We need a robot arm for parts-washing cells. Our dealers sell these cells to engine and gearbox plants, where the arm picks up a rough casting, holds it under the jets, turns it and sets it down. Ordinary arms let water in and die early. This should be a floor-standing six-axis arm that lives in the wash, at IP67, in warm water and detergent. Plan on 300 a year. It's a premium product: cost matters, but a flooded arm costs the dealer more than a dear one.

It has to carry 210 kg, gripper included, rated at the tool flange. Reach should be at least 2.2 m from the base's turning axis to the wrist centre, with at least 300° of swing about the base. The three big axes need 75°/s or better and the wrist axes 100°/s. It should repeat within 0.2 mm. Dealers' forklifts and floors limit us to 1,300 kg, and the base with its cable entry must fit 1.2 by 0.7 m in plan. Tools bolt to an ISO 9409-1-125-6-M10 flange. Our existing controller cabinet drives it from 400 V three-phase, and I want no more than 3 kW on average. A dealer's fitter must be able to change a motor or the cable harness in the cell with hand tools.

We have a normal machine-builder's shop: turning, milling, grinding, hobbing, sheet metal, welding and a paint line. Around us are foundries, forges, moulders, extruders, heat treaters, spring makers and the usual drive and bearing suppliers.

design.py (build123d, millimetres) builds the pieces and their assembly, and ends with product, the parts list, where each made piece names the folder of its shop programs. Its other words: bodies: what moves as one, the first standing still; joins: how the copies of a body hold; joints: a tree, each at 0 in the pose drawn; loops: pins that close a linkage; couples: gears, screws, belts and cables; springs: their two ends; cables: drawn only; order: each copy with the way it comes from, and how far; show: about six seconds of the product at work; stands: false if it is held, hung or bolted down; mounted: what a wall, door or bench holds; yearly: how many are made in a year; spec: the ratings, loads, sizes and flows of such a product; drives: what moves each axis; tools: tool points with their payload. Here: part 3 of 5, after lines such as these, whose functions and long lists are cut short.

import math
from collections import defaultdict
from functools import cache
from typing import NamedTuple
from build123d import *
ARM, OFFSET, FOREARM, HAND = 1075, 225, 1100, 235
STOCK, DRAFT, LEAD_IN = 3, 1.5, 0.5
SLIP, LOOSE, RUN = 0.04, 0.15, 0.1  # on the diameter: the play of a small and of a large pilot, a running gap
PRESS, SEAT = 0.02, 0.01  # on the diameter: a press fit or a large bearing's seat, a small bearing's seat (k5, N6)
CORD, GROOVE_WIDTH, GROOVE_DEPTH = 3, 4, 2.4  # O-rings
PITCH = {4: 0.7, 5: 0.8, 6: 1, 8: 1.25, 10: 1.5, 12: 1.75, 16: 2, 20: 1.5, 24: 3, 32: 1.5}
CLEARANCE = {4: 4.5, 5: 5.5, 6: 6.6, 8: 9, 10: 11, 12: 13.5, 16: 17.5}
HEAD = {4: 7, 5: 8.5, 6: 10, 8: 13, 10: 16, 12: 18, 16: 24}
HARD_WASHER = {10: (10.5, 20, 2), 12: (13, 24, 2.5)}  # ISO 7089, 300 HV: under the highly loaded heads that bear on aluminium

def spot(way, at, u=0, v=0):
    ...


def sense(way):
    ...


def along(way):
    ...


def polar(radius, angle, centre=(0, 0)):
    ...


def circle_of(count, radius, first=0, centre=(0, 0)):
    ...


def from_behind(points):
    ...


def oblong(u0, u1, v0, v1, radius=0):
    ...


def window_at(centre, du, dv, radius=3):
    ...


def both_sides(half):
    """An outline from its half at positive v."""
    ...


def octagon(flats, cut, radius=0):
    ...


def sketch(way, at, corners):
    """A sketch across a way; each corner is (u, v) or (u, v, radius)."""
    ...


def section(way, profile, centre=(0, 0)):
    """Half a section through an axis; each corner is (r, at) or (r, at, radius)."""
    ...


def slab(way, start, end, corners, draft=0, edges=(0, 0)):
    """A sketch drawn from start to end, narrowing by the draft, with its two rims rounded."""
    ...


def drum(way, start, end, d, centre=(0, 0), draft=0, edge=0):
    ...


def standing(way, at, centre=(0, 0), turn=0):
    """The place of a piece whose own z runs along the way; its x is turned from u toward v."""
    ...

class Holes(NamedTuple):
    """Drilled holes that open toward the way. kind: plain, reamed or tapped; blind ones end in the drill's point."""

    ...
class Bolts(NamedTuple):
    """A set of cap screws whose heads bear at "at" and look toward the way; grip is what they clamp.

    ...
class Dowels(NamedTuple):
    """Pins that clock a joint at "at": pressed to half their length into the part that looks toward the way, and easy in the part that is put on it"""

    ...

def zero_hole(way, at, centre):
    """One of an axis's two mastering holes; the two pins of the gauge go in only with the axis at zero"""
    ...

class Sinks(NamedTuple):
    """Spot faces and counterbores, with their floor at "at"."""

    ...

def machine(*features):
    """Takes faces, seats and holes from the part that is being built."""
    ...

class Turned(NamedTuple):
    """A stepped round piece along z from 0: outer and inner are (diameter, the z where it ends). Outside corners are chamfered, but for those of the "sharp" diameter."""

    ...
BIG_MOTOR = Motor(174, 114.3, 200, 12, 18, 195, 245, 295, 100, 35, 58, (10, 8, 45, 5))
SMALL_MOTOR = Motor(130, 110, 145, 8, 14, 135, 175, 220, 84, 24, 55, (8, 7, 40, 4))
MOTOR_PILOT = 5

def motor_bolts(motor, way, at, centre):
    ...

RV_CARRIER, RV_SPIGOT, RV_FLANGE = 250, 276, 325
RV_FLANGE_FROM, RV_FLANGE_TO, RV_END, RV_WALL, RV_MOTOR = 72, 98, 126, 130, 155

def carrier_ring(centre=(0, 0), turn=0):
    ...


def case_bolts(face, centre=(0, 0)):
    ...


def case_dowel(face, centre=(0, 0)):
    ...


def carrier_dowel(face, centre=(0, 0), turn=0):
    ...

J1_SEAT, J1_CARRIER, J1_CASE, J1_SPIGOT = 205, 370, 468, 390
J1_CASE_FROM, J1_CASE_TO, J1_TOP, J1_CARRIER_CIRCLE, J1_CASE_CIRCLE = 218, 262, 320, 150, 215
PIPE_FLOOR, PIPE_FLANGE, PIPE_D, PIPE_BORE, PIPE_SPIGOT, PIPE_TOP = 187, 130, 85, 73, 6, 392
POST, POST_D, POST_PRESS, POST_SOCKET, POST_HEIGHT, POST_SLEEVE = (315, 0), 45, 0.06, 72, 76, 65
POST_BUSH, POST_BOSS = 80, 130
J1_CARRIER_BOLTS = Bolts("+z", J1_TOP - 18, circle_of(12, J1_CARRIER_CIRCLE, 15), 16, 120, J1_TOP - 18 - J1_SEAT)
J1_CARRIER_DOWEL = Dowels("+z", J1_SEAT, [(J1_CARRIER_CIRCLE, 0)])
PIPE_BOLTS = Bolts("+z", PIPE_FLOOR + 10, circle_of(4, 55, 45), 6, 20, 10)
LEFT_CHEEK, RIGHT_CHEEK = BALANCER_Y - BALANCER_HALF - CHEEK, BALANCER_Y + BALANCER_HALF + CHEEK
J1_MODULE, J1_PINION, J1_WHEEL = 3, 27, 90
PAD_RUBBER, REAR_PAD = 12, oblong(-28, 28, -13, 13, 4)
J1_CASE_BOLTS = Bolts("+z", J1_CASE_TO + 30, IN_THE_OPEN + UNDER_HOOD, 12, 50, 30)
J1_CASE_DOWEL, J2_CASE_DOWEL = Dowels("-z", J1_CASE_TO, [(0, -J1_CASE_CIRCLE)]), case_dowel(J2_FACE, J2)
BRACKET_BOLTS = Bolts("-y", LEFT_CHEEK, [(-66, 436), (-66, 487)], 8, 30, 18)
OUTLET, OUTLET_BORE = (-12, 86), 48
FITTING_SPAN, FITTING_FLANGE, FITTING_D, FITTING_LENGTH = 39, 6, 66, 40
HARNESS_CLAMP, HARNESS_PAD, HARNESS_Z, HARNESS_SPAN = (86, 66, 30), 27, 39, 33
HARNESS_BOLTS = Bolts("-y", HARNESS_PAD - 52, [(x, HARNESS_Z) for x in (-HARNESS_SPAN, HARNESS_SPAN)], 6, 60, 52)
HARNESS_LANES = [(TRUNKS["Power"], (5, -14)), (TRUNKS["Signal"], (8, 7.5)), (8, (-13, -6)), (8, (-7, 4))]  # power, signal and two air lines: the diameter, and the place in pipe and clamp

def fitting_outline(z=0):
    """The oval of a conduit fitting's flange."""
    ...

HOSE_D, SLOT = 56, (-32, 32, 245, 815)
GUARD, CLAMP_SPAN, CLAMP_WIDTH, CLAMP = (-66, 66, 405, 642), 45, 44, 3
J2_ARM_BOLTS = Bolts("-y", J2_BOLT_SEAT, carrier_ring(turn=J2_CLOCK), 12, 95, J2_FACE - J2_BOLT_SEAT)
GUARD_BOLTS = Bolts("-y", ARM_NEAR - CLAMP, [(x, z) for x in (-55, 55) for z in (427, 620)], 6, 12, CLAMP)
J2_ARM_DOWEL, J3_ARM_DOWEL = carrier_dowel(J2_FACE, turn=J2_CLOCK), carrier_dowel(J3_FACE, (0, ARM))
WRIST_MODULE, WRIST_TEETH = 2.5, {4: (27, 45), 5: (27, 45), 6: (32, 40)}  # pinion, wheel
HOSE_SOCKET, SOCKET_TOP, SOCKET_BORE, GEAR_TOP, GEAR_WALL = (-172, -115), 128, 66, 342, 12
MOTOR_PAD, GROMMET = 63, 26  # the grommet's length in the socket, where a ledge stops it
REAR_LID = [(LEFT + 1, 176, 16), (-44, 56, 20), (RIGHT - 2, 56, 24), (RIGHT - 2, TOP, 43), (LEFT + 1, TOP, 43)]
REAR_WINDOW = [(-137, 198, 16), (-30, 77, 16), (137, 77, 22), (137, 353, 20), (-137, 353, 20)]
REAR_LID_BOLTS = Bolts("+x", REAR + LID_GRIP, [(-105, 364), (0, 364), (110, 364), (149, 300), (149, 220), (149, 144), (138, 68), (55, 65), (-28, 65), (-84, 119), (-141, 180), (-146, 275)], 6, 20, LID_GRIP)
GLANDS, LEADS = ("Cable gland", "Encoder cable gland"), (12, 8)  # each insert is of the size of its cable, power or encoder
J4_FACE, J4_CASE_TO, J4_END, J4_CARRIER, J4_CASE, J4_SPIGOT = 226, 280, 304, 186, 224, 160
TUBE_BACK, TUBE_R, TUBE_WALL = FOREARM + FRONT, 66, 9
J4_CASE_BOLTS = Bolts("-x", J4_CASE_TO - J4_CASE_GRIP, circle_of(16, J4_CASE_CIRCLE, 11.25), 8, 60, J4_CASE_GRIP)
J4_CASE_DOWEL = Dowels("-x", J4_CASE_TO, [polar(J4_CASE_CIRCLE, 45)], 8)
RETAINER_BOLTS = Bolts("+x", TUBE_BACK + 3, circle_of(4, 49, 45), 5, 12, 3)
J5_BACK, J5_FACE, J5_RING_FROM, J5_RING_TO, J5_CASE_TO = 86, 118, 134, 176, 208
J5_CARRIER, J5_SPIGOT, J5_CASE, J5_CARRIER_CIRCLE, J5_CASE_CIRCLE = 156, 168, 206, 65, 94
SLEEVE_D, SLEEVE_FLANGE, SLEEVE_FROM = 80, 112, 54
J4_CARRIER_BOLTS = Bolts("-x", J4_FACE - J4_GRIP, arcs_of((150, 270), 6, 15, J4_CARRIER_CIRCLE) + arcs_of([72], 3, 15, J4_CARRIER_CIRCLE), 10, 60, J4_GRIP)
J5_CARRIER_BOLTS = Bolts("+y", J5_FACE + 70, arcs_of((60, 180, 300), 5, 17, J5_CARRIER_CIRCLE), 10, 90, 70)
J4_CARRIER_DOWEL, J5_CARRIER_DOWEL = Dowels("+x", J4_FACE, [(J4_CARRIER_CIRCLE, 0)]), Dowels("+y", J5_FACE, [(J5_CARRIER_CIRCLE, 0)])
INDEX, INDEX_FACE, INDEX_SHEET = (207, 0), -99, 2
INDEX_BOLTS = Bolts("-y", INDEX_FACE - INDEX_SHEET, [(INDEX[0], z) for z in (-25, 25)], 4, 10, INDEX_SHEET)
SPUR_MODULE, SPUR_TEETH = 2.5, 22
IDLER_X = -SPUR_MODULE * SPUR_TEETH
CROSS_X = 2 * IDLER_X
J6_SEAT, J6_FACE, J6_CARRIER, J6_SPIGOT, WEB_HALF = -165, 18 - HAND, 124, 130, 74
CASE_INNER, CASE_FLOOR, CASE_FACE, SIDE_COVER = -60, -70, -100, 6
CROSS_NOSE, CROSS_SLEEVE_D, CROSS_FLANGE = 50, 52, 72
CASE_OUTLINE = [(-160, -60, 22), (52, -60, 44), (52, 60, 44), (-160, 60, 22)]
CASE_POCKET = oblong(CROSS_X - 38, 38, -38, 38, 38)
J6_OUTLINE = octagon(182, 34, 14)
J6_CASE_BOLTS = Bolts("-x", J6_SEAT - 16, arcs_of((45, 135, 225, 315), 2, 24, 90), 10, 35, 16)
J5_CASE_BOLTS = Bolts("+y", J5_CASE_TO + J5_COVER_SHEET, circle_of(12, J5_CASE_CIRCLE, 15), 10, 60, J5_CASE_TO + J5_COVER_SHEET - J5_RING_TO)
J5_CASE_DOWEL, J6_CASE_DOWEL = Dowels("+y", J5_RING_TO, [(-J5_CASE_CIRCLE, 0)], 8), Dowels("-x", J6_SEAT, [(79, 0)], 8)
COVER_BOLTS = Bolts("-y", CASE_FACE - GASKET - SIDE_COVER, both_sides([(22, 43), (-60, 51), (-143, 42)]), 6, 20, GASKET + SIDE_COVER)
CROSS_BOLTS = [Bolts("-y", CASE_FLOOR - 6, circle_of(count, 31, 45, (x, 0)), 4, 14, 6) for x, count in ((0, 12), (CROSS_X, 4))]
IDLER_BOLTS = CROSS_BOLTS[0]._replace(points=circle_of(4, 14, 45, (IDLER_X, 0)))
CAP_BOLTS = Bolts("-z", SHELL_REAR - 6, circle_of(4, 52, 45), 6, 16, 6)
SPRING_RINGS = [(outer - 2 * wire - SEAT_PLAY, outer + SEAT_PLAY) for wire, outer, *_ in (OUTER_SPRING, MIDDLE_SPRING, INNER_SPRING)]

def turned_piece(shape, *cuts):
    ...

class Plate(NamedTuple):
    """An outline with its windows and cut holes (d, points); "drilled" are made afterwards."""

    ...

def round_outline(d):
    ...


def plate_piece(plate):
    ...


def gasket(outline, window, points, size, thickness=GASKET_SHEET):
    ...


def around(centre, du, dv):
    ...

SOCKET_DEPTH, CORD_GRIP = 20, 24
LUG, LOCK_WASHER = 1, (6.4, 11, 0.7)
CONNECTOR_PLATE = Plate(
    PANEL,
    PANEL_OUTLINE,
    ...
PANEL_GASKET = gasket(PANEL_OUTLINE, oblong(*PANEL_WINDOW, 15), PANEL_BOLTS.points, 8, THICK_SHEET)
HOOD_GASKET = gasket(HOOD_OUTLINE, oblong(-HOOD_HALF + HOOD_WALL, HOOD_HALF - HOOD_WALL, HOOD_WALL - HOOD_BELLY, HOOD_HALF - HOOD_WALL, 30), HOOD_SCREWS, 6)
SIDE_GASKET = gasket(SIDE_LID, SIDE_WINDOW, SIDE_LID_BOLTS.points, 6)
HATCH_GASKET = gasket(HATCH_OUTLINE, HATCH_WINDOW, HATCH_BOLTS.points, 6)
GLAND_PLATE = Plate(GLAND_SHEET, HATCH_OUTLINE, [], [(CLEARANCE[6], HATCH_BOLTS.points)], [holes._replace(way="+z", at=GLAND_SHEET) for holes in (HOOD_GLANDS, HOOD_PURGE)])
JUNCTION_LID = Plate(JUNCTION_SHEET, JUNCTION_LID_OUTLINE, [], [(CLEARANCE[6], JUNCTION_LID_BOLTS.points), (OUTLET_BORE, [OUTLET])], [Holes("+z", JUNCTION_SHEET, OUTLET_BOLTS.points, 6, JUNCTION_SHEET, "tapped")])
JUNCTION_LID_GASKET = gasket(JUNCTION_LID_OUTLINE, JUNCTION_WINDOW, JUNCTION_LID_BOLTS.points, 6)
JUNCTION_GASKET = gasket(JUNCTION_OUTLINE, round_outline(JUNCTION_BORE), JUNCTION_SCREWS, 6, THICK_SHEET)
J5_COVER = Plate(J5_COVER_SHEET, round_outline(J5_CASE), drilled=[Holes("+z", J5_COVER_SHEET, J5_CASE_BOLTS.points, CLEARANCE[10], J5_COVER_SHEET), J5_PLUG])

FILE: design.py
INDEX_PLATE = Plate(INDEX_SHEET, both_sides([(6, 0.3), (9, 2), (9, 31, 2), (-9, 31, 2)]), [], [(CLEARANCE[4], [(0, z) for _, z in INDEX_BOLTS.points])])  # its notch is J4's witness mark
REAR_GASKET = gasket(REAR_LID, REAR_WINDOW, REAR_LID_BOLTS.points, 6)
WRIST_GASKET = gasket(CASE_OUTLINE, CASE_POCKET, COVER_BOLTS.points, 6)
COVER_PLUGS = Holes("+z", SIDE_COVER, [(-135, 0), (-17, 31), (-17, -31)], 8, SIDE_COVER, "tapped")
WRIST_COVER = Plate(SIDE_COVER, CASE_OUTLINE, [], [(CLEARANCE[6], COVER_BOLTS.points)], [COVER_PLUGS, Holes("+z", SIDE_COVER, [(-60, v) for v in range(-32, 33, 16)], 4, 2.5, blind=True)])
HOSE_GUARD = Plate(CLAMP, oblong(*GUARD, 8), [], [(CLEARANCE[6], GUARD_BOLTS.points)])
BRACKET, TURRET_CLAMP = 12, (-138, 488)
BRACKET_FACE = LEFT_CHEEK + BRACKET_BOLTS.grip + BRACKET
TURRET_CLAMP_BOLTS = Bolts("+y", BRACKET_FACE + CLAMP, [(TURRET_CLAMP[0], TURRET_CLAMP[1] + dz) for dz in (-CLAMP_SPAN, CLAMP_SPAN)], 6, 12, CLAMP)
HOSE_BRACKET = Plate(BRACKET, [(-160, 420, 6), (-50, 420, 6), (-50, 512, 6), (-116, 546, 6), (-160, 546, 6)], drilled=[Holes("+z", BRACKET, b.points, b.size, BRACKET, "tapped") for b in (BRACKET_BOLTS, TURRET_CLAMP_BOLTS)])
BEARING_RETAINER = Plate(RETAINER_BOLTS.grip, round_outline(112), [round_outline(73)], [(CLEARANCE[5], RETAINER_BOLTS.points)])
BALANCER_CAP = Plate(CAP_BOLTS.grip, round_outline(124), [], [(CLEARANCE[6], CAP_BOLTS.points)])
STOP_PAD, REAR_STOP_PAD = Plate(PAD_RUBBER, round_outline(62)), Plate(PAD_RUBBER, REAR_PAD)


def make_connector_plate():
    return plate_piece(CONNECTOR_PLATE)


def make_panel_gasket():
    return plate_piece(PANEL_GASKET)


def make_hood_gasket():
    return plate_piece(HOOD_GASKET)


def make_side_gasket():
    return plate_piece(SIDE_GASKET)


def make_rear_gasket():
    return plate_piece(REAR_GASKET)


def make_wrist_gasket():
    return plate_piece(WRIST_GASKET)


def make_wrist_cover():
    return plate_piece(WRIST_COVER)


def make_hose_guard():
    return plate_piece(HOSE_GUARD)


def make_hose_bracket():
    return plate_piece(HOSE_BRACKET)


def make_bearing_retainer():
    return plate_piece(BEARING_RETAINER)


def make_balancer_cap():
    return plate_piece(BALANCER_CAP)


def make_stop_pad():
    return plate_piece(STOP_PAD)


def make_rear_stop_pad():
    return plate_piece(REAR_STOP_PAD)


def make_hatch_gasket():
    return plate_piece(HATCH_GASKET)


def make_gland_plate():
    return plate_piece(GLAND_PLATE)


def make_junction_gasket():
    return plate_piece(JUNCTION_GASKET)


def make_junction_lid():
    return plate_piece(JUNCTION_LID)


def make_junction_lid_gasket():
    return plate_piece(JUNCTION_LID_GASKET)


def make_j5_cover():
    return plate_piece(J5_COVER)


def make_index_plate():
    return plate_piece(INDEX_PLATE)


CLAMP_INNER, CLAMP_HEIGHT, CLAMP_FOOT = HOSE_D / 2, HOSE_D - 3, 57  # it squeezes the hose; the one over the arm's slot only guides it
CLAMP_HOLES = Holes("+z", CLAMP, [(-CLAMP_SPAN, 0), (CLAMP_SPAN, 0)], CLEARANCE[6], CLAMP)


def make_hose_clamp():
    a, t, h = CLAMP_INNER, CLAMP, CLAMP_HEIGHT
    over = [(CLAMP_FOOT, t), (a + t, t, t), (a + t, h + t, 2 * t)]
    under = [(a, h, t), (a, 0, 2 * t), (CLAMP_FOOT, 0)]
    hat = [*over, *[(-c[0], *c[1:]) for c in (*over[::-1], *under[::-1])], *under]
    with BuildPart() as clamp:
        extrude(sketch("y", 0, hat), CLAMP_WIDTH / 2, both=True)
        machine(CLAMP_HOLES)
    return clamp.part


# ---------------------------------------------------------------- gears and shafts, along z from 0
# The shop has no gear grinder. So the gears are of 42CrMo4, quenched and tempered to 300 HB as bar, and are hobbed last, to grade 7, on their ground bores:
# no quench moves them afterwards. At rated torque their flanks see 600 MPa at most, of the 750 that this steel bears without a case
# They then go out to be gas-nitrided, at 520 C and without a quench, which keeps their size
BACKLASH = 0.15
WIDE_KEY, NARROW_KEY = (8, 5, 18, 3), (4, 4, 14, 2.5)  # DIN 6885: width, height, length, depth in the shaft


class Teeth(NamedTuple):
    """Involute teeth at 20 degrees, the first of them on +x."""

    module: float
    count: int
    start: float
    end: float

    @property
    def outside(self):
        return self.module * (self.count + 2)

    def half_angle(self, r):
        pitch_r, pressure = self.module * self.count / 2, math.radians(20)
        rolled = math.acos(min(pitch_r * math.cos(pressure) / r, 1))
        return math.degrees((math.pi * self.module - BACKLASH) / 4 / pitch_r + math.tan(pressure) - pressure - math.tan(rolled) + rolled)

    def outline(self):
        m, pitch = self.module, 360 / self.count
        root, tip = self.outside / 2 - 2.25 * m, self.outside / 2
        foot = root + 0.4 * m
        flank = [(r, self.half_angle(r)) for r in (foot + (tip - foot) * (k / 4) ** 1.5 for k in range(5))]
        floor = flank[0][1] + math.degrees(0.36 * m / root)

        def at(r, angle):
            return Vector(*polar(r, angle), self.start)

        tooth = [Edge.make_three_point_arc(*[at(tip, side * flank[-1][1]) for side in (-1, 0, 1)]), Edge.make_three_point_arc(at(root, floor), at(root, pitch / 2), at(root, pitch - floor))]
        for side in (-1, 1):
            tooth.append(Edge.make_tangent_arc(at(root, side * floor), Vector(*polar(side, side * floor - 90)), at(foot, side * flank[0][1])))
            tooth.append(Edge.make_spline([at(r, side * a) for r, a in flank]))
        return Face(Wire([edge.rotate(Axis.Z, pitch * k) for k in range(self.count) for edge in tooth]))


class HubKeyway(NamedTuple):
    """Broached through a bore, on +x."""

    d: float
    key: tuple
    start: float
    end: float

    @property
    def reach(self):
        return self.d / 2 + self.key[1] - self.key[3] + 0.2

    def solids(self):
        return [slab("z", self.start, self.end, oblong(0, self.reach, -self.key[0] / 2, self.key[0] / 2))]


class Keyway(NamedTuple):
    """Milled in a shaft, on +x."""

    d: float
    key: tuple
    middle: float

    @property
    def floor(self):
        return self.d / 2 - self.key[3]

    def solids(self):
        width, height, length, _ = self.key
        return [slab("x", self.floor, self.floor + height, oblong(-width / 2, width / 2, self.middle - length / 2, self.middle + length / 2, width / 2))]


class Gear(NamedTuple):
    blank: Turned
    teeth: Teeth
    cuts: list = []


def gear_piece(gear):
    teeth, blank = gear.teeth, gear.blank
    body = blank._replace(outer=[(d - 5 * teeth.module if d == teeth.outside else d, end) for d, end in blank.outer], sharp=teeth.outside - 5 * teeth.module)
    with BuildPart() as piece:
        extrude(teeth.outline(), teeth.end - teeth.start, dir=(0, 0, 1))
        add(drum("z", teeth.start, teeth.end, teeth.outside - 6 * teeth.module), mode=Mode.SUBTRACT)
        revolve(body.sketch(), Axis.Z)
        machine(*gear.cuts)
    return piece.part


def motor_pinion(motor, module, count, length, teeth_from, width, hub, recess):
    """It butts on the motor shaft's collar; a washer and screw in its nose draw it on."""
    teeth = Teeth(module, count, teeth_from, teeth_from + width)
    outer = [(hub, teeth_from)] * bool(teeth_from) + [(teeth.outside, teeth.end), (hub, length)]
    return Gear(Turned(outer, [recess, (motor.shaft, length)]), teeth, [HubKeyway(motor.shaft, motor.key, 0, length)])


def wrist_wheel(axis, hub, width, bores, key):
    start = hub[-1][1] if hub else 0
    teeth = Teeth(WRIST_MODULE, WRIST_TEETH[axis][1], start, start + width)
    return Gear(Turned([*hub, (teeth.outside, teeth.end)], bores), teeth, [HubKeyway(bores[0][0], key, 0, teeth.end)])


J1_WHEEL_AT, J1_PILOT = 329, 100
J1_WHEEL_BOLTS = Bolts("+z", 20, circle_of(6, 70), 8, 30, 16)
PULLER_HOLES = Holes("+z", 29, circle_of(3, 105, 30), 10, 25, "tapped")
J1_WHEEL_TEETH = Teeth(J1_MODULE, J1_WHEEL, 4, 29)
J1_GEAR = Gear(Turned([(J1_PILOT - SLIP, 4), (J1_WHEEL_TEETH.outside, 29), (106, 33), (100 + PRESS, 46)], [(PIPE_D + 3, 46)]), J1_WHEEL_TEETH, [J1_WHEEL_BOLTS.sunk(9), J1_WHEEL_BOLTS.clear(), PULLER_HOLES])
J1_DRIVER = motor_pinion(BIG_MOTOR, J1_MODULE, J1_PINION, 73, 0, 29, 56, (45, 17))
PINIONS = {axis: motor_pinion(SMALL_MOTOR, WRIST_MODULE, WRIST_TEETH[axis][0], *row, 40, (29, 12)) for axis, row in {4: (96, 0, 20), 5: (73, 0, 20), 6: (63, 18, 22)}.items()}
WHEELS = {4: wrist_wheel(4, [(58, 4), (70, 30)], 18, [(50, 37), (74, 48)], WIDE_KEY), 5: wrist_wheel(5, [(33, 2)], 20, [(30, 22)], WIDE_KEY), 6: wrist_wheel(6, [], 20, [(12 - PRESS, 20)], NARROW_KEY)}
WHEEL_AT = {4: TUBE_BACK, 5: TUBE_BACK + 49, 6: TUBE_BACK + 81}
SPUR_OUTSIDE = SPUR_MODULE * (SPUR_TEETH + 2)
# It slides on to its key, and a nut in its recess clamps it to the bearing's inner ring.
CROSS_GEAR = Gear(Turned([(19, 5), (SPUR_OUTSIDE, 21)], [(12, 18), (26, 21)]), Teeth(SPUR_MODULE, SPUR_TEETH, 5, 21), [HubKeyway(12, NARROW_KEY, 0, 21)])
IDLER_SHIM = (12.1, 16, 2)  # between the inner rings, as the gear's land is between the outer ones
IDLER_GEAR = Gear(Turned([(SPUR_OUTSIDE, 18)], [(28 - SEAT, 8), (25, 10), (28 - SEAT, 18)]), Teeth(SPUR_MODULE, SPUR_TEETH, 0, 18))

# The three shafts run one inside the other; each begins at SHAFT_AT in the tube's frame.
SHAFT_AT = {4: J4_FACE + 30, 5: 35, 6: 15}
# The J6 shaft's nose runs in two needle bearings, and a thrust bearing behind its mitre gear bears on the J5 shaft's end.
NOSE_NEEDLE, NOSE_NEEDLES_AT, THRUST = (15, 21, 12), (36, 69), (15, 28, 3)
MITRE_BACK = SHAFT_AT[5] - THRUST[2]
# Its tail floats in a sealed needle bearing; a thrust washer before its wheel leaves 0.4, more than the two long shafts scatter.
TAIL_NEEDLE, TAIL_WASHER, J5_SHAFT_END = (15, 21, 14), (15.2, 26, 1.6), WHEEL_AT[6] - 2
# A bush in the middle halves its span, so that it whirls only above 5900 rpm, twice its top speed.
# A mandrel in the two bearing seats holds it on their line while retaining compound sets it in the raw tube. The wrist's oil reaches it through the nose bearings.
J5_TUBE_BORE, STEADY_AT = 19, 492
STEADY_BUSH = Turned([(J5_TUBE_BORE - 0.25, 20)], [(NOSE_NEEDLE[0] + 0.06, 20)])
# The J5 shaft runs in two seals: one parts the wrist's oil from J4's, and one J4's from the elbow's. The tubes are ground for them.
SLEEVE_SEAL, TAIL_SEAL, GROUND = (35, 62, 8), (35, 42, 4), 0.06
TAIL_SEAL_AT = TUBE_BACK + 36


def shaft_steps(axis, *steps):
    return [(d, x - SHAFT_AT[axis]) for d, x in steps]


SHAFTS = {
    4: Turned(shaft_steps(4, (50 - PRESS, J4_END), (55 - GROUND, TUBE_BACK - 16), (50 + PRESS, TUBE_BACK + 33), (50, TUBE_BACK + 49)), shaft_steps(4, (38, TAIL_SEAL_AT), (42 + SEAT, TUBE_BACK + 49))),
    5: Turned(shaft_steps(5, (30 + SEAT, 72), (35 - GROUND, TUBE_BACK + 42), (30 + SEAT, TUBE_BACK + 68), (30, J5_SHAFT_END)), shaft_steps(5, (NOSE_NEEDLE[1], NOSE_NEEDLES_AT[1] + NOSE_NEEDLE[2]), (J5_TUBE_BORE, J5_SHAFT_END - TAIL_NEEDLE[2]), (TAIL_NEEDLE[1], J5_SHAFT_END))),
    6: Turned(shaft_steps(6, (12 + SEAT, MITRE_BACK), (NOSE_NEEDLE[0], WHEEL_AT[6]), (12 + SEAT, TUBE_BACK + 97), (12, TUBE_BACK + 109))),
}
SHAFT_KEYWAYS = {
    axis: [Keyway(d, key, x - SHAFT_AT[axis]) for x in places]
    for axis, (d, key, places) in {4: (50, WIDE_KEY, (J4_CASE_TO, TUBE_BACK + 18)), 5: (30, WIDE_KEY, (46, TUBE_BACK + 59)), 6: (12, NARROW_KEY, (23.5, TUBE_BACK + 90))}.items()
}
SHAFT_THREADS = {axis: (d, pitch, SHAFTS[axis].length - length, SHAFTS[axis].length) for axis, (d, pitch, length) in {4: (50, 1.5, 15), 5: (30, 1.5, 10), 6: (12, 1.75, 11)}.items()}
PINION_SLEEVE = Turned([(SLEEVE_D - 4, 124), (SLEEVE_D - SLIP, 165), (SLEEVE_FLANGE - LOOSE, 176)], [(62 - PRESS, 18), (54, 176 - SLEEVE_SEAL[2]), (SLEEVE_SEAL[1], 176)])
J5_SHAFT_AT, J5_BEARING_AT = 35, J5_FACE - 20
J5_SHAFT = Turned([(30 + SEAT, 21), (40, J5_BEARING_AT - J5_SHAFT_AT - 6), (58, J5_BEARING_AT - J5_SHAFT_AT), (50 + PRESS, J5_BEARING_AT - J5_SHAFT_AT + 16), (30 - PRESS, 133)])
J5_SHAFT_KEYWAYS = [Keyway(30, WIDE_KEY, 11), Keyway(30, WIDE_KEY, 118)]
CROSS_AT, CROSS_SLEEVE_AT, CROSS_GEAR_AT = 15, 34, 76  # from the wrist's middle toward -y
CROSS_SHAFT = Turned([(12 + SEAT, 19), (15 + SEAT, 30), (19, 50), (15 + SEAT, 61), (12 - PRESS, 76.5), (10, 85.5)])
CROSS_THREAD = (10, PITCH[10], 79, CROSS_SHAFT.length)
CROSS_KEYWAYS = [Keyway(12, NARROW_KEY, 9), Keyway(12, NARROW_KEY, 69)]
MITRE_SHIM = (12.1, 18, CROSS_SLEEVE_AT - MITRE_BACK)  # picked from a set, to give the mitre gears their backlash
CROSS_SLEEVE = Turned([(CROSS_NOSE - PRESS, 26), (CROSS_SLEEVE_D - SLIP, 36), (CROSS_FLANGE, 42)], [(35 - SEAT, 11), (30, 31), (35 - SEAT, 42)])
CROSS_SLEEVE_HOLES = Holes("+z", CROSS_SLEEVE.length, CROSS_BOLTS[0].points, CLEARANCE[4], CROSS_BOLTS[0].grip)
IDLER_PIN = Turned([(12 + 2 * PRESS, 10), (37, 16), (16, 21), (12 + SEAT, 39)])
IDLER_PIN_HOLES = Holes("+z", 16, [(x - IDLER_X, z) for x, z in IDLER_BOLTS.points], CLEARANCE[4], IDLER_BOLTS.grip)
PIPE_AT = PIPE_FLOOR - PIPE_SPIGOT
LINER_SEAT, LINER_SEAT_AT = 76, PIPE_TOP - 15
CABLE_PIPE = Turned([(PIPE_D - LOOSE, PIPE_SPIGOT), (PIPE_FLANGE - LOOSE, PIPE_BOLTS.at - PIPE_AT), (PIPE_D, PIPE_TOP - PIPE_AT)], [(PIPE_BORE, LINER_SEAT_AT - PIPE_AT), (LINER_SEAT, PIPE_TOP - PIPE_AT)], 1)
CABLE_PIPE_HOLES = PIPE_BOLTS._replace(at=PIPE_BOLTS.at - PIPE_AT).clear()
# The liner keeps the harness off the steel. It is pressed in at its top, and its flange lies between the pipe's end and the turret.
LINER_AT, LINER_BORE = 150, 64
PIPE_LINER = Turned([(PIPE_BORE - 0.5, LINER_SEAT_AT + 1 - LINER_AT), (LINER_SEAT + 0.08, PIPE_TOP - LINER_AT), (PIPE_D - 3, PIPE_TOP - LINER_AT + 3)], [(LINER_BORE, PIPE_TOP - LINER_AT + 3)], 1)
STOP_BUSH = Turned([(POST_BUSH - RUN, POST_SOCKET)], [(POST_D, POST_SOCKET)], 1)
J1_STOP = Turned([(POST_D + POST_PRESS, POST_SOCKET + POST_HEIGHT)], chamfer=1)

# ISO 9409-1-125-6-M10: spigot 160, bore 80, six M10 and a dowel of 10 on a circle of 125.
TOOL_FLANGE = Turned([(160 - SLIP, J6_FACE + HAND)], [(80, J6_FACE + HAND)], 1)
FLANGE_CIRCLE = 52
FLANGE_BOLTS, FLANGE_DOWEL = Bolts("+z", 9, circle_of(12, FLANGE_CIRCLE, 15), 8, 20, 9), Dowels("-z", 0, [polar(FLANGE_CIRCLE, 30)], 8)
TOOL_HOLES = Holes("+z", TOOL_FLANGE.length, circle_of(6, 62.5), 10, TOOL_FLANGE.length, "tapped")
TOOL_FLANGE_CUTS = [FLANGE_BOLTS.sunk(9), FLANGE_BOLTS.clear(), TOOL_HOLES, Holes("+z", TOOL_FLANGE.length, [polar(62.5, 90)], 10, 10, "reamed", True), FLANGE_DOWEL.tight(), zero_hole("+x", 80, (0, 9))]


def make_j1_wheel():
    return gear_piece(J1_GEAR)


def make_j1_pinion():
    return gear_piece(J1_DRIVER)


def make_j4_pinion():
    return gear_piece(PINIONS[4])

def make_j5_pinion():
    return gear_piece(PINIONS[5])


def make_j6_pinion():
    return gear_piece(PINIONS[6])


def make_j4_wheel():
    return gear_piece(WHEELS[4])


def make_j5_wheel():
    return gear_piece(WHEELS[5])


def make_j6_wheel():
    return gear_piece(WHEELS[6])


def make_cross_gear():
    return gear_piece(CROSS_GEAR)


def make_idler_gear():
    return gear_piece(IDLER_GEAR)


def make_j4_shaft():
    return turned_piece(SHAFTS[4], *SHAFT_KEYWAYS[4])


def make_j5_shaft():
    return turned_piece(SHAFTS[5], *SHAFT_KEYWAYS[5])


def make_steady_bush():
    return turned_piece(STEADY_BUSH)


def make_j6_shaft():
    return turned_piece(SHAFTS[6], *SHAFT_KEYWAYS[6])


def make_j5_input_shaft():
    return turned_piece(J5_SHAFT, *J5_SHAFT_KEYWAYS)


def make_cross_shaft():
    return turned_piece(CROSS_SHAFT, *CROSS_KEYWAYS)


def make_cross_sleeve():
    return turned_piece(CROSS_SLEEVE, CROSS_SLEEVE_HOLES)


def make_pinion_sleeve():
    return turned_piece(PINION_SLEEVE)


def make_idler_pin():
    return turned_piece(IDLER_PIN, IDLER_PIN_HOLES)


def make_cable_pipe():
    return turned_piece(CABLE_PIPE, CABLE_PIPE_HOLES)


def make_pipe_liner():
    return turned_piece(PIPE_LINER)


def make_stop_bush():
    return turned_piece(STOP_BUSH)


def make_j1_stop():
    return turned_piece(J1_STOP)


def make_tool_flange():
    return turned_piece(TOOL_FLANGE, *TOOL_FLANGE_CUTS)


# ---------------------------------------------------------------- bought: servo motors, z from the mounting face toward the encoder
MOTOR_O_RING = {BIG_MOTOR: 120, SMALL_MOTOR: 113}
PLUG = 14
MOTOR_PLUGS = {BIG_MOTOR: [(-22, -103, 120 - PLUG), (22, -103, 120 - PLUG)], SMALL_MOTOR: [(0, -54, 175 + PLUG), (-54, 0, 175 + PLUG)]}  # power and brake; encoder
PLUG_BOX = (120, 170)
J3_PLUGS = [(u, v, PLUG_BOX[1] + PLUG) for u, v, _ in MOTOR_PLUGS[BIG_MOTOR]]  # on J3's motor the box is turned round, so that the sockets face the side lid


def ring(inner, outer, start, end):
    return Solid.revolve(section("z", oblong(inner / 2, outer / 2, start, end)), 360, Axis.Z)


def groove(bore, at=0):
    return ring(bore + CORD - GROOVE_WIDTH, bore + CORD + GROOVE_WIDTH, at, at + GROOVE_DEPTH)


def shaft_end(motor):
    return Holes("-z", -motor.shaft_length, [(0, 0)], motor.bolt, 3.5 * motor.bolt, "tapped", True)


def rotor_steps(motor, gap=0):
    """Half the rotor's section behind the shaft, or with a gap the room that it turns in."""
    journal, drum_r, tail = motor.shaft / 2 + 5 + gap, 0.27 * motor.square + 10 * gap, 10 + gap
    front, back = 30 - gap, motor.stator_end - 15 + gap
    return [(journal, -MOTOR_PILOT), (journal, front), (drum_r, front), (drum_r, back), (tail, back), (tail, motor.length - 15 + gap), (0, motor.length - 15 + gap)]


def motor_body(motor, start, end):
    return slab("z", start, end, octagon(motor.square, 0.3 * motor.square, 6), edges=(0, 2))


def rotor_room(motor):
    return Solid.revolve(section("z", [(0, -MOTOR_PILOT), *rotor_steps(motor, RUN / 2)]), 360, Axis.Z)


@cache
def stator(motor, turned_round=False):
    with BuildPart() as case:
        add([slab("z", 0, motor.flange, octagon(motor.square, 14, 4)), motor_body(motor, motor.flange, motor.stator_end), drum("z", 0, -MOTOR_PILOT, motor.pilot - SLIP, edge=LEAD_IN)])
        if motor is BIG_MOTOR:
            add(slab("z", *PLUG_BOX, oblong(-38, 38, -119, -80, 3)))
            add([drum("z", PLUG_BOX[turned_round], z, 24, (u, v), edge=1) for u, v, z in (J3_PLUGS if turned_round else MOTOR_PLUGS[motor])])
        add([rotor_room(motor), groove(MOTOR_O_RING[motor])], mode=Mode.SUBTRACT)
        machine(motor_bolts(motor, "+z", 0, (0, 0)).clear())
    return case.part


@cache
def brake(motor):
    with BuildPart() as case:
        add(motor_body(motor, motor.stator_end, motor.brake_end))
        if motor is SMALL_MOTOR:
            add([drum("z", motor.brake_end, z, 17, (u, v), edge=1) for u, v, z in MOTOR_PLUGS[motor]])
        add(rotor_room(motor), mode=Mode.SUBTRACT)
    return case.part


@cache
def encoder(motor):
    with BuildPart() as cap:
        add(drum("z", motor.brake_end, motor.length, motor.encoder, draft=3, edge=6))
        add(rotor_room(motor), mode=Mode.SUBTRACT)
    return cap.part


def key_on_shaft(d, key, middle):
    """DIN 6885, h9 in a hub's keyway of JS9: a transition fit with no play to count on, as a reversing drive needs."""
    return Keyway(d, key, middle).solids()


@cache
def rotor(motor):
    r = (motor.shaft - PRESS) / 2
    with BuildPart() as shaft:
        revolve(section("z", [(0, -motor.shaft_length), (r - LEAD_IN, -motor.shaft_length), (r, LEAD_IN - motor.shaft_length), (r, -MOTOR_PILOT), *rotor_steps(motor)]), Axis.Z)
        add(key_on_shaft(motor.shaft, motor.key, -(motor.shaft_length + MOTOR_PILOT) / 2))
        machine(shaft_end(motor))
    return shaft.part


# ---------------------------------------------------------------- bought: cycloidal reducers, z from the carrier's face toward the input
# Their maker builds them to this robot's drawings, so that they have no catalogue sizes.
class Reducer(NamedTuple):
    """Steps are (diameter, the z where it ends). The case runs in the carrier's waist on its two main bearings; case_ring is an O-ring's bore, and the z of the face that it lies in."""

    carrier: list
    bores: list
    case_from: float
    case: list
    carrier_cuts: list
    case_cuts: list
    case_ring: tuple
    o_ring: float = 0
    pilot: float = 0


def on_face(bolts, points=None):
    """The carrier's tapped holes for a ring of bolts."""
    return bolts._replace(way="-z", at=-bolts.grip, points=points or bolts.points).tapped()


def through(bolts, start, end, points=None):
    return Holes("+z", end, points or bolts.points, CLEARANCE[bolts.size], end - start)


def tapped_at(bolts, at):
    return bolts._replace(way="+z", at=at + bolts.grip).tapped()


def dowelled(dowels, way, at, points=None):
    """The dowel of a joint, as the reducer has it. Each is pressed into its link, so that no press bears on the main bearings."""
    return dowels._replace(way=way, at=at, points=points or dowels.points)


J1_LENGTH, J1_INPUT_FROM, J1_INPUT_D = J1_TOP - J1_SEAT, 65, 160
J1_DRAIN = Holes("+y", J1_CASE / 2, [(0, 26)], 12, (J1_CASE - 340) / 2, "tapped")
J1_REDUCER = Reducer(
    [(J1_CARRIER - LOOSE, 21), (340, 91), (J1_CARRIER - LOOSE, J1_LENGTH)],
    [(J1_PILOT, J1_INPUT_FROM - RUN), (J1_INPUT_D + RUN, J1_LENGTH)],
    J1_CASE_FROM - J1_SEAT,
    [(J1_CASE, J1_CASE_TO - J1_SEAT), (J1_SPIGOT - RUN, J1_LENGTH - 2)],
    [through(J1_CARRIER_BOLTS, 0, J1_LENGTH), Sinks("+z", J1_CARRIER_BOLTS.grip, J1_CARRIER_BOLTS.points, 26, 20), dowelled(J1_CARRIER_DOWEL, "+z", 0).slotted()],
    [tapped_at(J1_CASE_BOLTS, J1_CASE_TO - J1_SEAT), J1_DRAIN, dowelled(J1_CASE_DOWEL, "-z", J1_CASE_TO - J1_SEAT).slotted()],
    (J1_SPIGOT + 1, J1_CASE_TO - J1_SEAT),
    340,  # outside the carrier's screws, whose heads stand in the oil
)
RV_INPUT_FROM, RV_INPUT_D = 84, 56
ARM_REDUCER = Reducer(
    [(RV_CARRIER - LOOSE, 36), (200, 108), (RV_CARRIER, RV_END)],
    [(40, RV_INPUT_FROM - RUN), (RV_INPUT_D + RUN, RV_END)],
    12,
    [(RV_SPIGOT, RV_FLANGE_FROM), (RV_FLANGE, RV_FLANGE_TO), (RV_SPIGOT - LOOSE, RV_END)],
    [on_face(J2_ARM_BOLTS, from_behind(carrier_ring())), dowelled(J2_ARM_DOWEL, "+z", 0, from_behind(carrier_dowel(0).points)).slotted()],
    [through(case_bolts(0), RV_FLANGE_FROM, RV_FLANGE_TO), dowelled(case_dowel(0), "-z", RV_FLANGE_TO).slotted()],
    (RV_SPIGOT + 1, RV_FLANGE_TO),
    188,
)
J3_DRAIN = Holes("+y", RV_FLANGE / 2, [(0, (RV_FLANGE_FROM + RV_FLANGE_TO) / 2)], 12, (RV_FLANGE - 200) / 2, "tapped")
J3_REDUCER = ARM_REDUCER._replace(case_cuts=[*ARM_REDUCER.case_cuts, J3_DRAIN])
J4_LENGTH, J4_INPUT_FROM, J4_INPUT_D = J4_END - J4_FACE, 28, 70
J4_PORTS = [Holes(way, sense(way) * J4_CASE / 2, [(0, 41)], 12, (J4_CASE - 130) / 2, "tapped") for way in ("+y", "-y")]
J4_REDUCER = Reducer(
    [(J4_CARRIER, 30), (130, 66), (146, J4_LENGTH)],
    [(SLEEVE_FLANGE, 4), (44, J4_INPUT_FROM - RUN), (J4_INPUT_D + RUN, J4_LENGTH)],
    2,
    [(J4_CASE, J4_CASE_TO - J4_FACE), (J4_SPIGOT - LOOSE, J4_LENGTH)],
    [on_face(J4_CARRIER_BOLTS), dowelled(J4_CARRIER_DOWEL, "+z", 0).slotted()],
    [through(J4_CASE_BOLTS, 0, J4_CASE_TO - J4_FACE), J4_CASE_BOLTS._replace(way="-z", at=J4_CASE_BOLTS.at - J4_FACE).sunk(10), dowelled(J4_CASE_DOWEL, "-z", J4_CASE_TO - J4_FACE).slotted(), *J4_PORTS],
    (J4_SPIGOT + 1, J4_CASE_TO - J4_FACE),
    124,
)
J5_LENGTH, J5_FLANGE_FROM, J5_BACK_WALL = J5_CASE_TO - J5_FACE, J5_RING_TO - J5_FACE, 4
J5_INPUT_D, J5_INPUT_LIP = 44, 36  # the input runs between a lip of the carrier and one of the case
J5_REDUCER = Reducer(
    [(J5_CARRIER, 22), (J5_CARRIER - 8, 66), (J5_CARRIER, J5_LENGTH - J5_BACK_WALL)],
    [(J5_INPUT_LIP, 4 - RUN), (J5_INPUT_D + RUN, J5_LENGTH)],
    2,
    [(J5_SPIGOT - SLIP, J5_FLANGE_FROM), (J5_CASE, J5_LENGTH)],
    [through(J5_CARRIER_BOLTS, 0, J5_LENGTH), J5_CARRIER_BOLTS._replace(way="+z", at=J5_CARRIER_BOLTS.grip).sunk(20)._replace(d=17), dowelled(J5_CARRIER_DOWEL, "+z", 0).slotted()],
    [through(J5_CASE_BOLTS, J5_FLANGE_FROM, J5_LENGTH), Holes("+z", J5_LENGTH, [(0, 0)], J5_INPUT_LIP, J5_BACK_WALL), Holes("+z", J5_LENGTH, J5_CARRIER_BOLTS.points, 17, J5_BACK_WALL), dowelled(J5_CASE_DOWEL, "+z", J5_FLANGE_FROM).slotted()],
    (163, J5_LENGTH),
    145,  # outside the carrier's screws, whose heads stand in the oil
    80,
)
J6_FLANGE_TO = J6_SEAT - J6_FACE
J6_FLANGE_FROM, J6_LENGTH, J6_INPUT_D = J6_FLANGE_TO - J6_CASE_BOLTS.grip, J6_FLANGE_TO + 16, 22
J6_REDUCER = Reducer(
    [(J6_CARRIER, 22), (100, 50), (116, 60)],
    [(0, 30 - RUN), (J6_INPUT_D + RUN, 36 - RUN), (30 + RUN, 46 + RUN), (J6_INPUT_D + RUN, 60)],
    2,
    [(160, J6_FLANGE_TO), (J6_SPIGOT - LOOSE, J6_LENGTH)],
    [on_face(FLANGE_BOLTS), dowelled(FLANGE_DOWEL, "+z", 0, from_behind(FLANGE_DOWEL.points)).slotted()],
    [through(J6_CASE_BOLTS, J6_FLANGE_FROM, J6_FLANGE_TO), Holes("+z", J6_LENGTH, [(0, 0)], J6_INPUT_D + RUN, J6_LENGTH), dowelled(J6_CASE_DOWEL, "-z", J6_FLANGE_TO).slotted(), zero_hole("+x", 80, (0, 14))],
    (J6_SPIGOT + 1, J6_FLANGE_TO),
    pilot=80,
)


def stepped(steps, start=0, grow=0):
    """A solid of steps from start, larger all round by grow."""
    starts = [start, *[end for _, end in steps[:-1]]]
    return [drum("z", z0 - grow, z1 + grow, d + 2 * grow) for z0, (d, z1) in zip(starts, steps) if d]


def carrier(reducer):
    with BuildPart() as part:
        add(stepped(reducer.carrier))
        if reducer.pilot:
            add(ring(reducer.pilot - 16, reducer.pilot - SLIP, -4, 0))
        add(stepped(reducer.bores) + ([groove(reducer.o_ring)] if reducer.o_ring else []), mode=Mode.SUBTRACT)
        machine(*reducer.carrier_cuts)
    return part.part


def case(reducer):
    with BuildPart() as part:
        add(stepped(reducer.case, reducer.case_from))
        if reducer is J6_REDUCER:
            add(slab("z", J6_FLANGE_FROM, J6_FLANGE_TO, J6_OUTLINE, edges=(2, 0)))
        add([*stepped(reducer.carrier, grow=RUN / 2), groove(reducer.case_ring[0], reducer.case_ring[1] - GROOVE_DEPTH)], mode=Mode.SUBTRACT)
        machine(*reducer.case_cuts)
    return part.part


J1_INPUT_TO = J1_WHEEL_AT + 4 - J1_SEAT
J1_INPUT_HOLES = tapped_at(J1_WHEEL_BOLTS, J1_INPUT_TO)


def j1_input():
    with BuildPart() as part:
        add(ring(J1_PILOT, J1_INPUT_D, J1_INPUT_FROM, J1_INPUT_TO))
        machine(J1_INPUT_HOLES)
    return part.part


def keyed_input(outer, bore, key, start, end, floor=0):
    with BuildPart() as part:
        add(drum("z", start, end, outer))
        add([drum("z", start + floor, end, bore), drum("z", start, end, CLEARANCE[12])], mode=Mode.SUBTRACT)
        machine(HubKeyway(bore, key, start + floor, end))
    return part.part


def arm_input():
    return keyed_input(RV_INPUT_D, BIG_MOTOR.shaft, BIG_MOTOR.key, RV_INPUT_FROM, RV_MOTOR - MOTOR_PILOT, 8)


def j6_input():
    tip, hub = CROSS_X - CROSS_AT - J6_FACE, MITRE_BACK - CROSS_AT
    with BuildPart() as part:
        add(stepped([(J6_INPUT_D, 36), (30, 46), (J6_INPUT_D, tip - hub), (12 - PRESS - SLIP, tip)], 30))
        add(key_on_shaft(12, NARROW_KEY, tip - hub / 2))
    return part.part


# ---------------------------------------------------------------- bought: mitre gears, z from the apex
class Mitre(NamedTuple):
    module: float
    count: int
    face: float
    front: float
    recess: float
    hub: tuple
    bore: float
    key: tuple


J5_MITRE = Mitre(3.5, 20, 14, 20, 35, ((50, 54), (38, 56)), 30, WIDE_KEY)
J6_MITRE = Mitre(2.5, 18, 10, 12, CROSS_AT, ((28, MITRE_BACK),), 12, NARROW_KEY)


@cache
def mitre_gear(mitre):
    m, r = mitre.module, mitre.module * mitre.count / 2
    cone = r * math.sqrt(2)
    back_gear = Teeth(m, mitre.count * math.sqrt(2), 0, 0)
    flank = [(math.tan(math.pi / 4 + math.atan(h * m / cone)), back_gear.half_angle(cone + h * m) * math.sqrt(2) - 0.1) for h in (-1.25, -0.5, 0.3, 1)]
    outline = [polar(slope, 360 * k / mitre.count + side * angle) for k in range(mitre.count) for side in (-1, 1) for slope, angle in flank[::-side]]
    back, front, hub = 2 * r, 2 * r - mitre.face * math.sqrt(2), mitre.hub[0][0] / 2
    with BuildPart() as gear:
        add(Solid.make_loft([Wire.make_polygon([(x * z, y * z, z) for x, y in outline]) for z in (mitre.front - 1, back - hub + 1)], ruled=True))
        revolve(section("z", [(0, mitre.recess), (front - mitre.recess, mitre.recess), (front - mitre.front, mitre.front), (back - mitre.front, mitre.front), (hub, back - hub), (0, back - hub)]), Axis.Z, mode=Mode.INTERSECT)
        add(stepped(mitre.hub, back - hub))
        add(drum("z", 0, mitre.hub[-1][1], mitre.bore - PRESS), mode=Mode.SUBTRACT)  # P7; the teeth's thrust keeps it on its shoulder
        machine(HubKeyway(mitre.bore, mitre.key, 0, mitre.hub[-1][1]))
    return gear.part


# ---------------------------------------------------------------- bought: standard parts
BEARINGS = {"6001": (12, 28, 8), "6010": (50, 80, 16), "6202": (15, 35, 11), "6206": (30, 62, 16), "6806": (30, 42, 7), "6820": (100, 125, 13), "6910": (50, 72, 12)}
SOCKET_KEY = {4: 3, 5: 4, 6: 5, 8: 6, 10: 8, 12: 10, 16: 14}


def hexagon(flats):
    return circle_of(6, flats / math.sqrt(3))


@cache
def inner_ring(number):
    bore, outside, width = BEARINGS[number]
    with BuildPart() as race:
        add(ring(bore, bore + 0.32 * (outside - bore), 0, width))
    return race.part


@cache
def outer_ring(number):
    bore, outside, width = BEARINGS[number]
    with BuildPart() as race:
        add(ring(bore + 0.32 * (outside - bore) + 0.3, outside, 0, width))
    return race.part


@cache
def plain_ring(inner, outer, height):
    return turned_piece(Turned([(outer, height)], [(inner, height)], 0))


def drawn_cup(shaft, bore, width):
    """A needle bearing; it is a little over size until the bore holds it."""
    return plain_ring(shaft + SLIP, bore + 3 * PRESS, width)


@cache
def lip_seal(shaft, bore, width):
    outer = bore + 0.2  # the rubber jacket's press allowance, DIN 3760
    with BuildPart() as seal:
        revolve(section("z", [(outer / 2, 0), (outer / 2, width), (shaft / 2 + 1, width), (shaft / 2 - 0.1, 2), (shaft / 2 + 2, 1), (shaft / 2 + 3, width - 2), (outer / 2 - 2, width - 2), (outer / 2 - 2, 0)]), Axis.Z)
    return seal.part


@cache
def o_ring(bore):
    with BuildPart() as cord:
        Torus((bore + CORD) / 2, CORD / 2)
    return cord.part


@cache
def parallel_key(key):
    with BuildPart() as part:
        add(Keyway(2 * key[3], key, 0).solids())
    return part.part


@cache
def cap_screw(size, length):
    r, head = size / 2, HEAD[size] / 2
    with BuildPart() as screw:
        revolve(section("z", [(0, -length), (r - 0.5, -length), (r, 0.5 - length), (r, 0), (head, 0), (head, 0.9 * size), (head - 0.1 * size, size), (0, size)]), Axis.Z)
        extrude(sketch("z", size, hexagon(SOCKET_KEY[size])), 0.55 * size, dir=(0, 0, -1), mode=Mode.SUBTRACT)
    return screw.part


@cache
def screw_plug(size, length):
    with BuildPart() as plug:
        revolve(section("z", [(0, -length), (size / 2 - 0.6, -length), (size / 2, 0.6 - length), (size / 2, 0), (0, 0)]), Axis.Z)
        extrude(sketch("z", 0, hexagon(size / 2)), 0.4 * length, dir=(0, 0, -1), mode=Mode.SUBTRACT)
    return plug.part


@cache
def dowel(d):
    return turned_piece(Turned([(d, 2 * d)], chamfer=d / 10))


def hex_nut(size, flats, height):
    with BuildPart() as nut:
        extrude(sketch("z", 0, hexagon(flats)), height, dir=(0, 0, 1))
        add(drum("z", 0, height, size), mode=Mode.SUBTRACT)
    return nut.part


def lock_nut(size, outer, height):
    with BuildPart() as nut:
        add(ring(size, outer, 0, height))
        with PolarLocations(outer / 2, 4):
            Box(5, 6, 2 * height, mode=Mode.SUBTRACT)
    return nut.part


@cache
def fitting(thread, length, flats, height, bore):
    """A cable gland or a push-in air fitting, its thread toward -z."""
    with BuildPart() as part:
        extrude(sketch("z", 0, hexagon(flats)), 5, dir=(0, 0, 1))
        add([drum("z", 0, -length, thread), drum("z", 5, height, flats - 1, edge=3)])
        add(drum("z", -length, height, bore), mode=Mode.SUBTRACT)
    return part.part


def relief_valve():
    """A sprung disc under a cap that sheds the jets; its inside isn't drawn."""
    with BuildPart() as valve:
        extrude(sketch("z", 0, hexagon(38)), 6, dir=(0, 0, 1))
        add([drum("z", 0, -8, 32), drum("z", 6, 11, 30), drum("z", 11, 22, 37, edge=4)])
        add(drum("z", -8, 11, 24), mode=Mode.SUBTRACT)
    return valve.part


def conduit_fitting():
    """Its claws lock in the hose's corrugations, and its sleeve seals on them."""
    with BuildPart() as part:
        add([slab("z", 0, FITTING_FLANGE, fitting_outline()), drum("z", 0, FITTING_LENGTH, FITTING_D, draft=DRAFT, edge=2)])
        add([drum("z", 0, FITTING_FLANGE, OUTLET_BORE), drum("z", FITTING_FLANGE, FITTING_LENGTH, HOSE_D), groove(OUTLET_BORE + 4)], mode=Mode.SUBTRACT)
        machine(Holes("+z", FITTING_FLANGE, [(0, -FITTING_SPAN), (0, FITTING_SPAN)], CLEARANCE[6], FITTING_FLANGE))
    return part.part


def harness_clamp():
    """Its two halves, drawn shut, with a rubber insert that is moulded for the four lines."""
    width, height, length = HARNESS_CLAMP
    with BuildPart() as clamp:
        add(slab("z", HARNESS_Z - length / 2, HARNESS_Z + length / 2, oblong(-width / 2, width / 2, HARNESS_PAD - height, HARNESS_PAD, 3)))
        machine(HARNESS_BOLTS.clear(), HARNESS_BOLTS.sunk(height), *[Holes("+z", HARNESS_Z + length / 2, [at], d - 1, length) for d, at in HARNESS_LANES])
    return clamp.part


def hose_grommet():
    """Its wall of 6 is drawn as squeezed to 5, between the hose and the cored socket."""
    return plain_ring(HOSE_D, SOCKET_BORE + 0.2, GROMMET)


def cord_grip(trunk):
    """Behind a connector, it keeps J1's twist from the contacts"""
    return plain_ring(trunk, trunk + 7, CORD_GRIP)


def ring_lug():
    with BuildPart() as lug:
        add([ring(6.4, 12, 0, LUG), slab("z", 0, LUG, oblong(-3, 3, -12, -5)), slab("z", 0, 6, oblong(-3, 3, -20, -11), edges=(0, 2))])
    return lug.part


@cache
def panel_unit(cut, holes, inside, outside):
    """A connector or the battery box: a flange on the plate, and a body that passes through it."""
    with BuildPart() as unit:
        extrude(sketch("z", 0, window_at((0, 0), holes[0] + 5.5, holes[1] + 5.5, 4)), 4, dir=(0, 0, 1))
        add(slab("z", -inside, outside, window_at((0, 0), cut[0] - 0.5, cut[1] - 0.5, 3), edges=(0, 2)))
        machine(Holes("+z", 4, around((0, 0), *holes), CLEARANCE[4], 4))
    return unit.part


# ---------------------------------------------------------------- where each copy goes, in the order of assembly
PLACES, BODIES, JOINS, ORDER = defaultdict(list), defaultdict(list), [], []


class Bench:
    """A run of assembly steps whose places and ways are given in one frame; with a name it is a group, built aside."""

    def __init__(self, frame, body, name=None):
        self.frame, self.body, self.name, self.steps = frame, body, name, [] if name else ORDER

    def step(self, copies, way=None, travel=0):
        self.steps.append({"put": copies, **({"from": heading(self.frame, along(way)), "travel": travel} if way else {})})

    def round_the_corner(self, *moves):
        """Gives the last step a way of several moves, from its place outward."""
        self.steps[-1] = {"put": self.steps[-1]["put"], "path": [heading(self.frame, move) for move in moves]}

    def copy(self, piece, place, body=None):
        PLACES[piece].append(self.frame * place)
        BODIES[body or self.body].append(name := f"{piece}-{len(PLACES[piece])}")
        return name

    def put(self, piece, place, way=None, travel=0, body=None, pressed=None):
        self.step([name := self.copy(piece, place, body)], way, travel)
        if pressed:
            JOINS.append([name, pressed, "press"])
        return name

    def unit(self, parts, way=None, travel=0):
        """The parts (piece, place, body) of one bought unit."""
        self.step(names := [self.copy(*part) for part in parts], way, travel)
        return names

    def bearing(self, number, place, way, travel, inner, outer):
        """inner and outer are (body, the copy that the ring is pressed on or in); without a copy the join comes later."""
        rings = self.unit([(f"Bearing {number} inner ring", place, inner[0]), (f"Bearing {number} outer ring", place, outer[0])], way, travel)
        JOINS.extend([ring_copy, seat[1], "press"] for ring_copy, seat in zip(rings, (inner, outer)) if seat[1])
        return rings

    def screws(self, bolts, body=None, room=10):
        self.step([self.copy(f"Screw M{bolts.size}x{bolts.length}", place, body) for place in bolts.places()], bolts.way, bolts.length + room)

    def screws_from_the_side(self, bolts, centre=(0, 0)):
        """Screws with their hard washers, round a neck between two flanges."""
        for place, (u, v) in zip(bolts.places(), bolts.points):
            for piece, at in ((f"Hard washer M{bolts.size}", raised(place, -HARD_WASHER[bolts.size][2])), (f"Screw M{bolts.size}x{bolts.length}", place)):
                self.put(piece, at)
                self.round_the_corner(along(bolts.way) * (bolts.length + 10), spot(bolts.way, 0, u - centre[0], v - centre[1]).normalized() * 150)

    def thread_in(self, piece, holes):
        self.step([self.copy(piece, standing(holes.way, holes.at, p)) for p in holes.points], holes.way, 30)

    def glands(self, holes):
        for piece, p in zip(GLANDS, holes.points):
            self.thread_in(piece, holes._replace(points=[p]))

    def plugs(self, *ports):
        for holes in ports:
            self.thread_in(f"Oil plug M{holes.d}", holes)

    def dowels(self, dowels, pressed, body=None):
        for p in dowels.points:
            self.put(f"Dowel {dowels.d}x{2 * dowels.d}", raised(standing(dowels.way, dowels.at, p), -dowels.d), dowels.way, 3 * dowels.d, body, pressed)

    def within(self, place):
        """The same run of steps, given in another frame."""
        bench = Bench(self.frame * place, self.body)
        bench.steps = self.steps
        return bench

    def key(self, shaft, keyway, body=None):
        name = self.copy("Key {}x{}".format(*keyway.key), shaft * Pos(keyway.floor, 0, keyway.middle), body)
        self.steps.append({"put": [name], "from": heading(self.frame * shaft, (1, 0, 0)), "travel": 12})

    def take(self, group, way=None, travel=0):
        ORDER.append({"group": group.name, "steps": group.steps})
        self.step([f"@{group.name}"], way, travel)


def heading(frame, direction):
    return list((frame * Pos(direction)).position - frame.position)


def point(frame, *at):
    return list((frame * Pos(*at)).position)


def meshing(direction, wheel_turn, wheel, pinion):
    """How far a pinion is turned to mesh with a wheel, from which it lies in that direction."""
    return direction + 180 + 180 / pinion + (direction - wheel_turn) * wheel / pinion


def raised(place, z):
    return place * Pos(0, 0, z)


def on_axis(x):
    return standing("+x", x)


def fit_motor(bench, axis, motor, way, face, centre, turn, rotor_turn, travel, pinion=None):
    """A motor with its O-ring, and with its pinion, washer and screw if it has one."""
    size, mount, shaft = "Large" if motor is BIG_MOTOR else "Small", standing(way, face, centre, turn), standing(way, face, centre, rotor_turn)
    aside, back = Bench(bench.frame, bench.body, f"J{axis} motor"), {"+": "-"}[way[0]] + way[1]
    parts = aside.unit([("J3 motor stator" if axis == 3 else f"{size} motor stator", mount), (f"{size} motor rotor", shaft, f"J{axis} rotor"), (f"{size} motor brake", mount), (f"{size} motor encoder", mount)])
    aside.put(f"O-ring {MOTOR_O_RING[motor]}", raised(mount, GROOVE_DEPTH / 2), back, 90)
    if pinion:
        nose, floor = raised(shaft, -MOTOR_PILOT - pinion.blank.length), pinion.blank.inner[0][1]
        washer = END_WASHERS[motor.bolt][2]
        aside.put(f"J{axis} pinion", nose, back, 120, f"J{axis} rotor")
        aside.put(f"Washer M{motor.bolt}", raised(nose, floor - washer), back, 30, f"J{axis} rotor")
        aside.put(f"Screw M{motor.bolt}x{PINION_SCREWS[axis]}", raised(nose, floor - washer) * Rot(180, 0, 0), back, 80, f"J{axis} rotor")
    bench.take(aside, way, travel)
    bench.screws(motor_bolts(motor, way, face, centre))
    MOTORS[axis] = parts, bench.frame * mount


def face_ring(reducer, place):
    return f"O-ring {reducer.o_ring}", raised(place, GROOVE_DEPTH / 2)


def case_ring(reducer, place):
    return f"O-ring {reducer.case_ring[0]}", raised(place, reducer.case_ring[1] - GROOVE_DEPTH / 2)
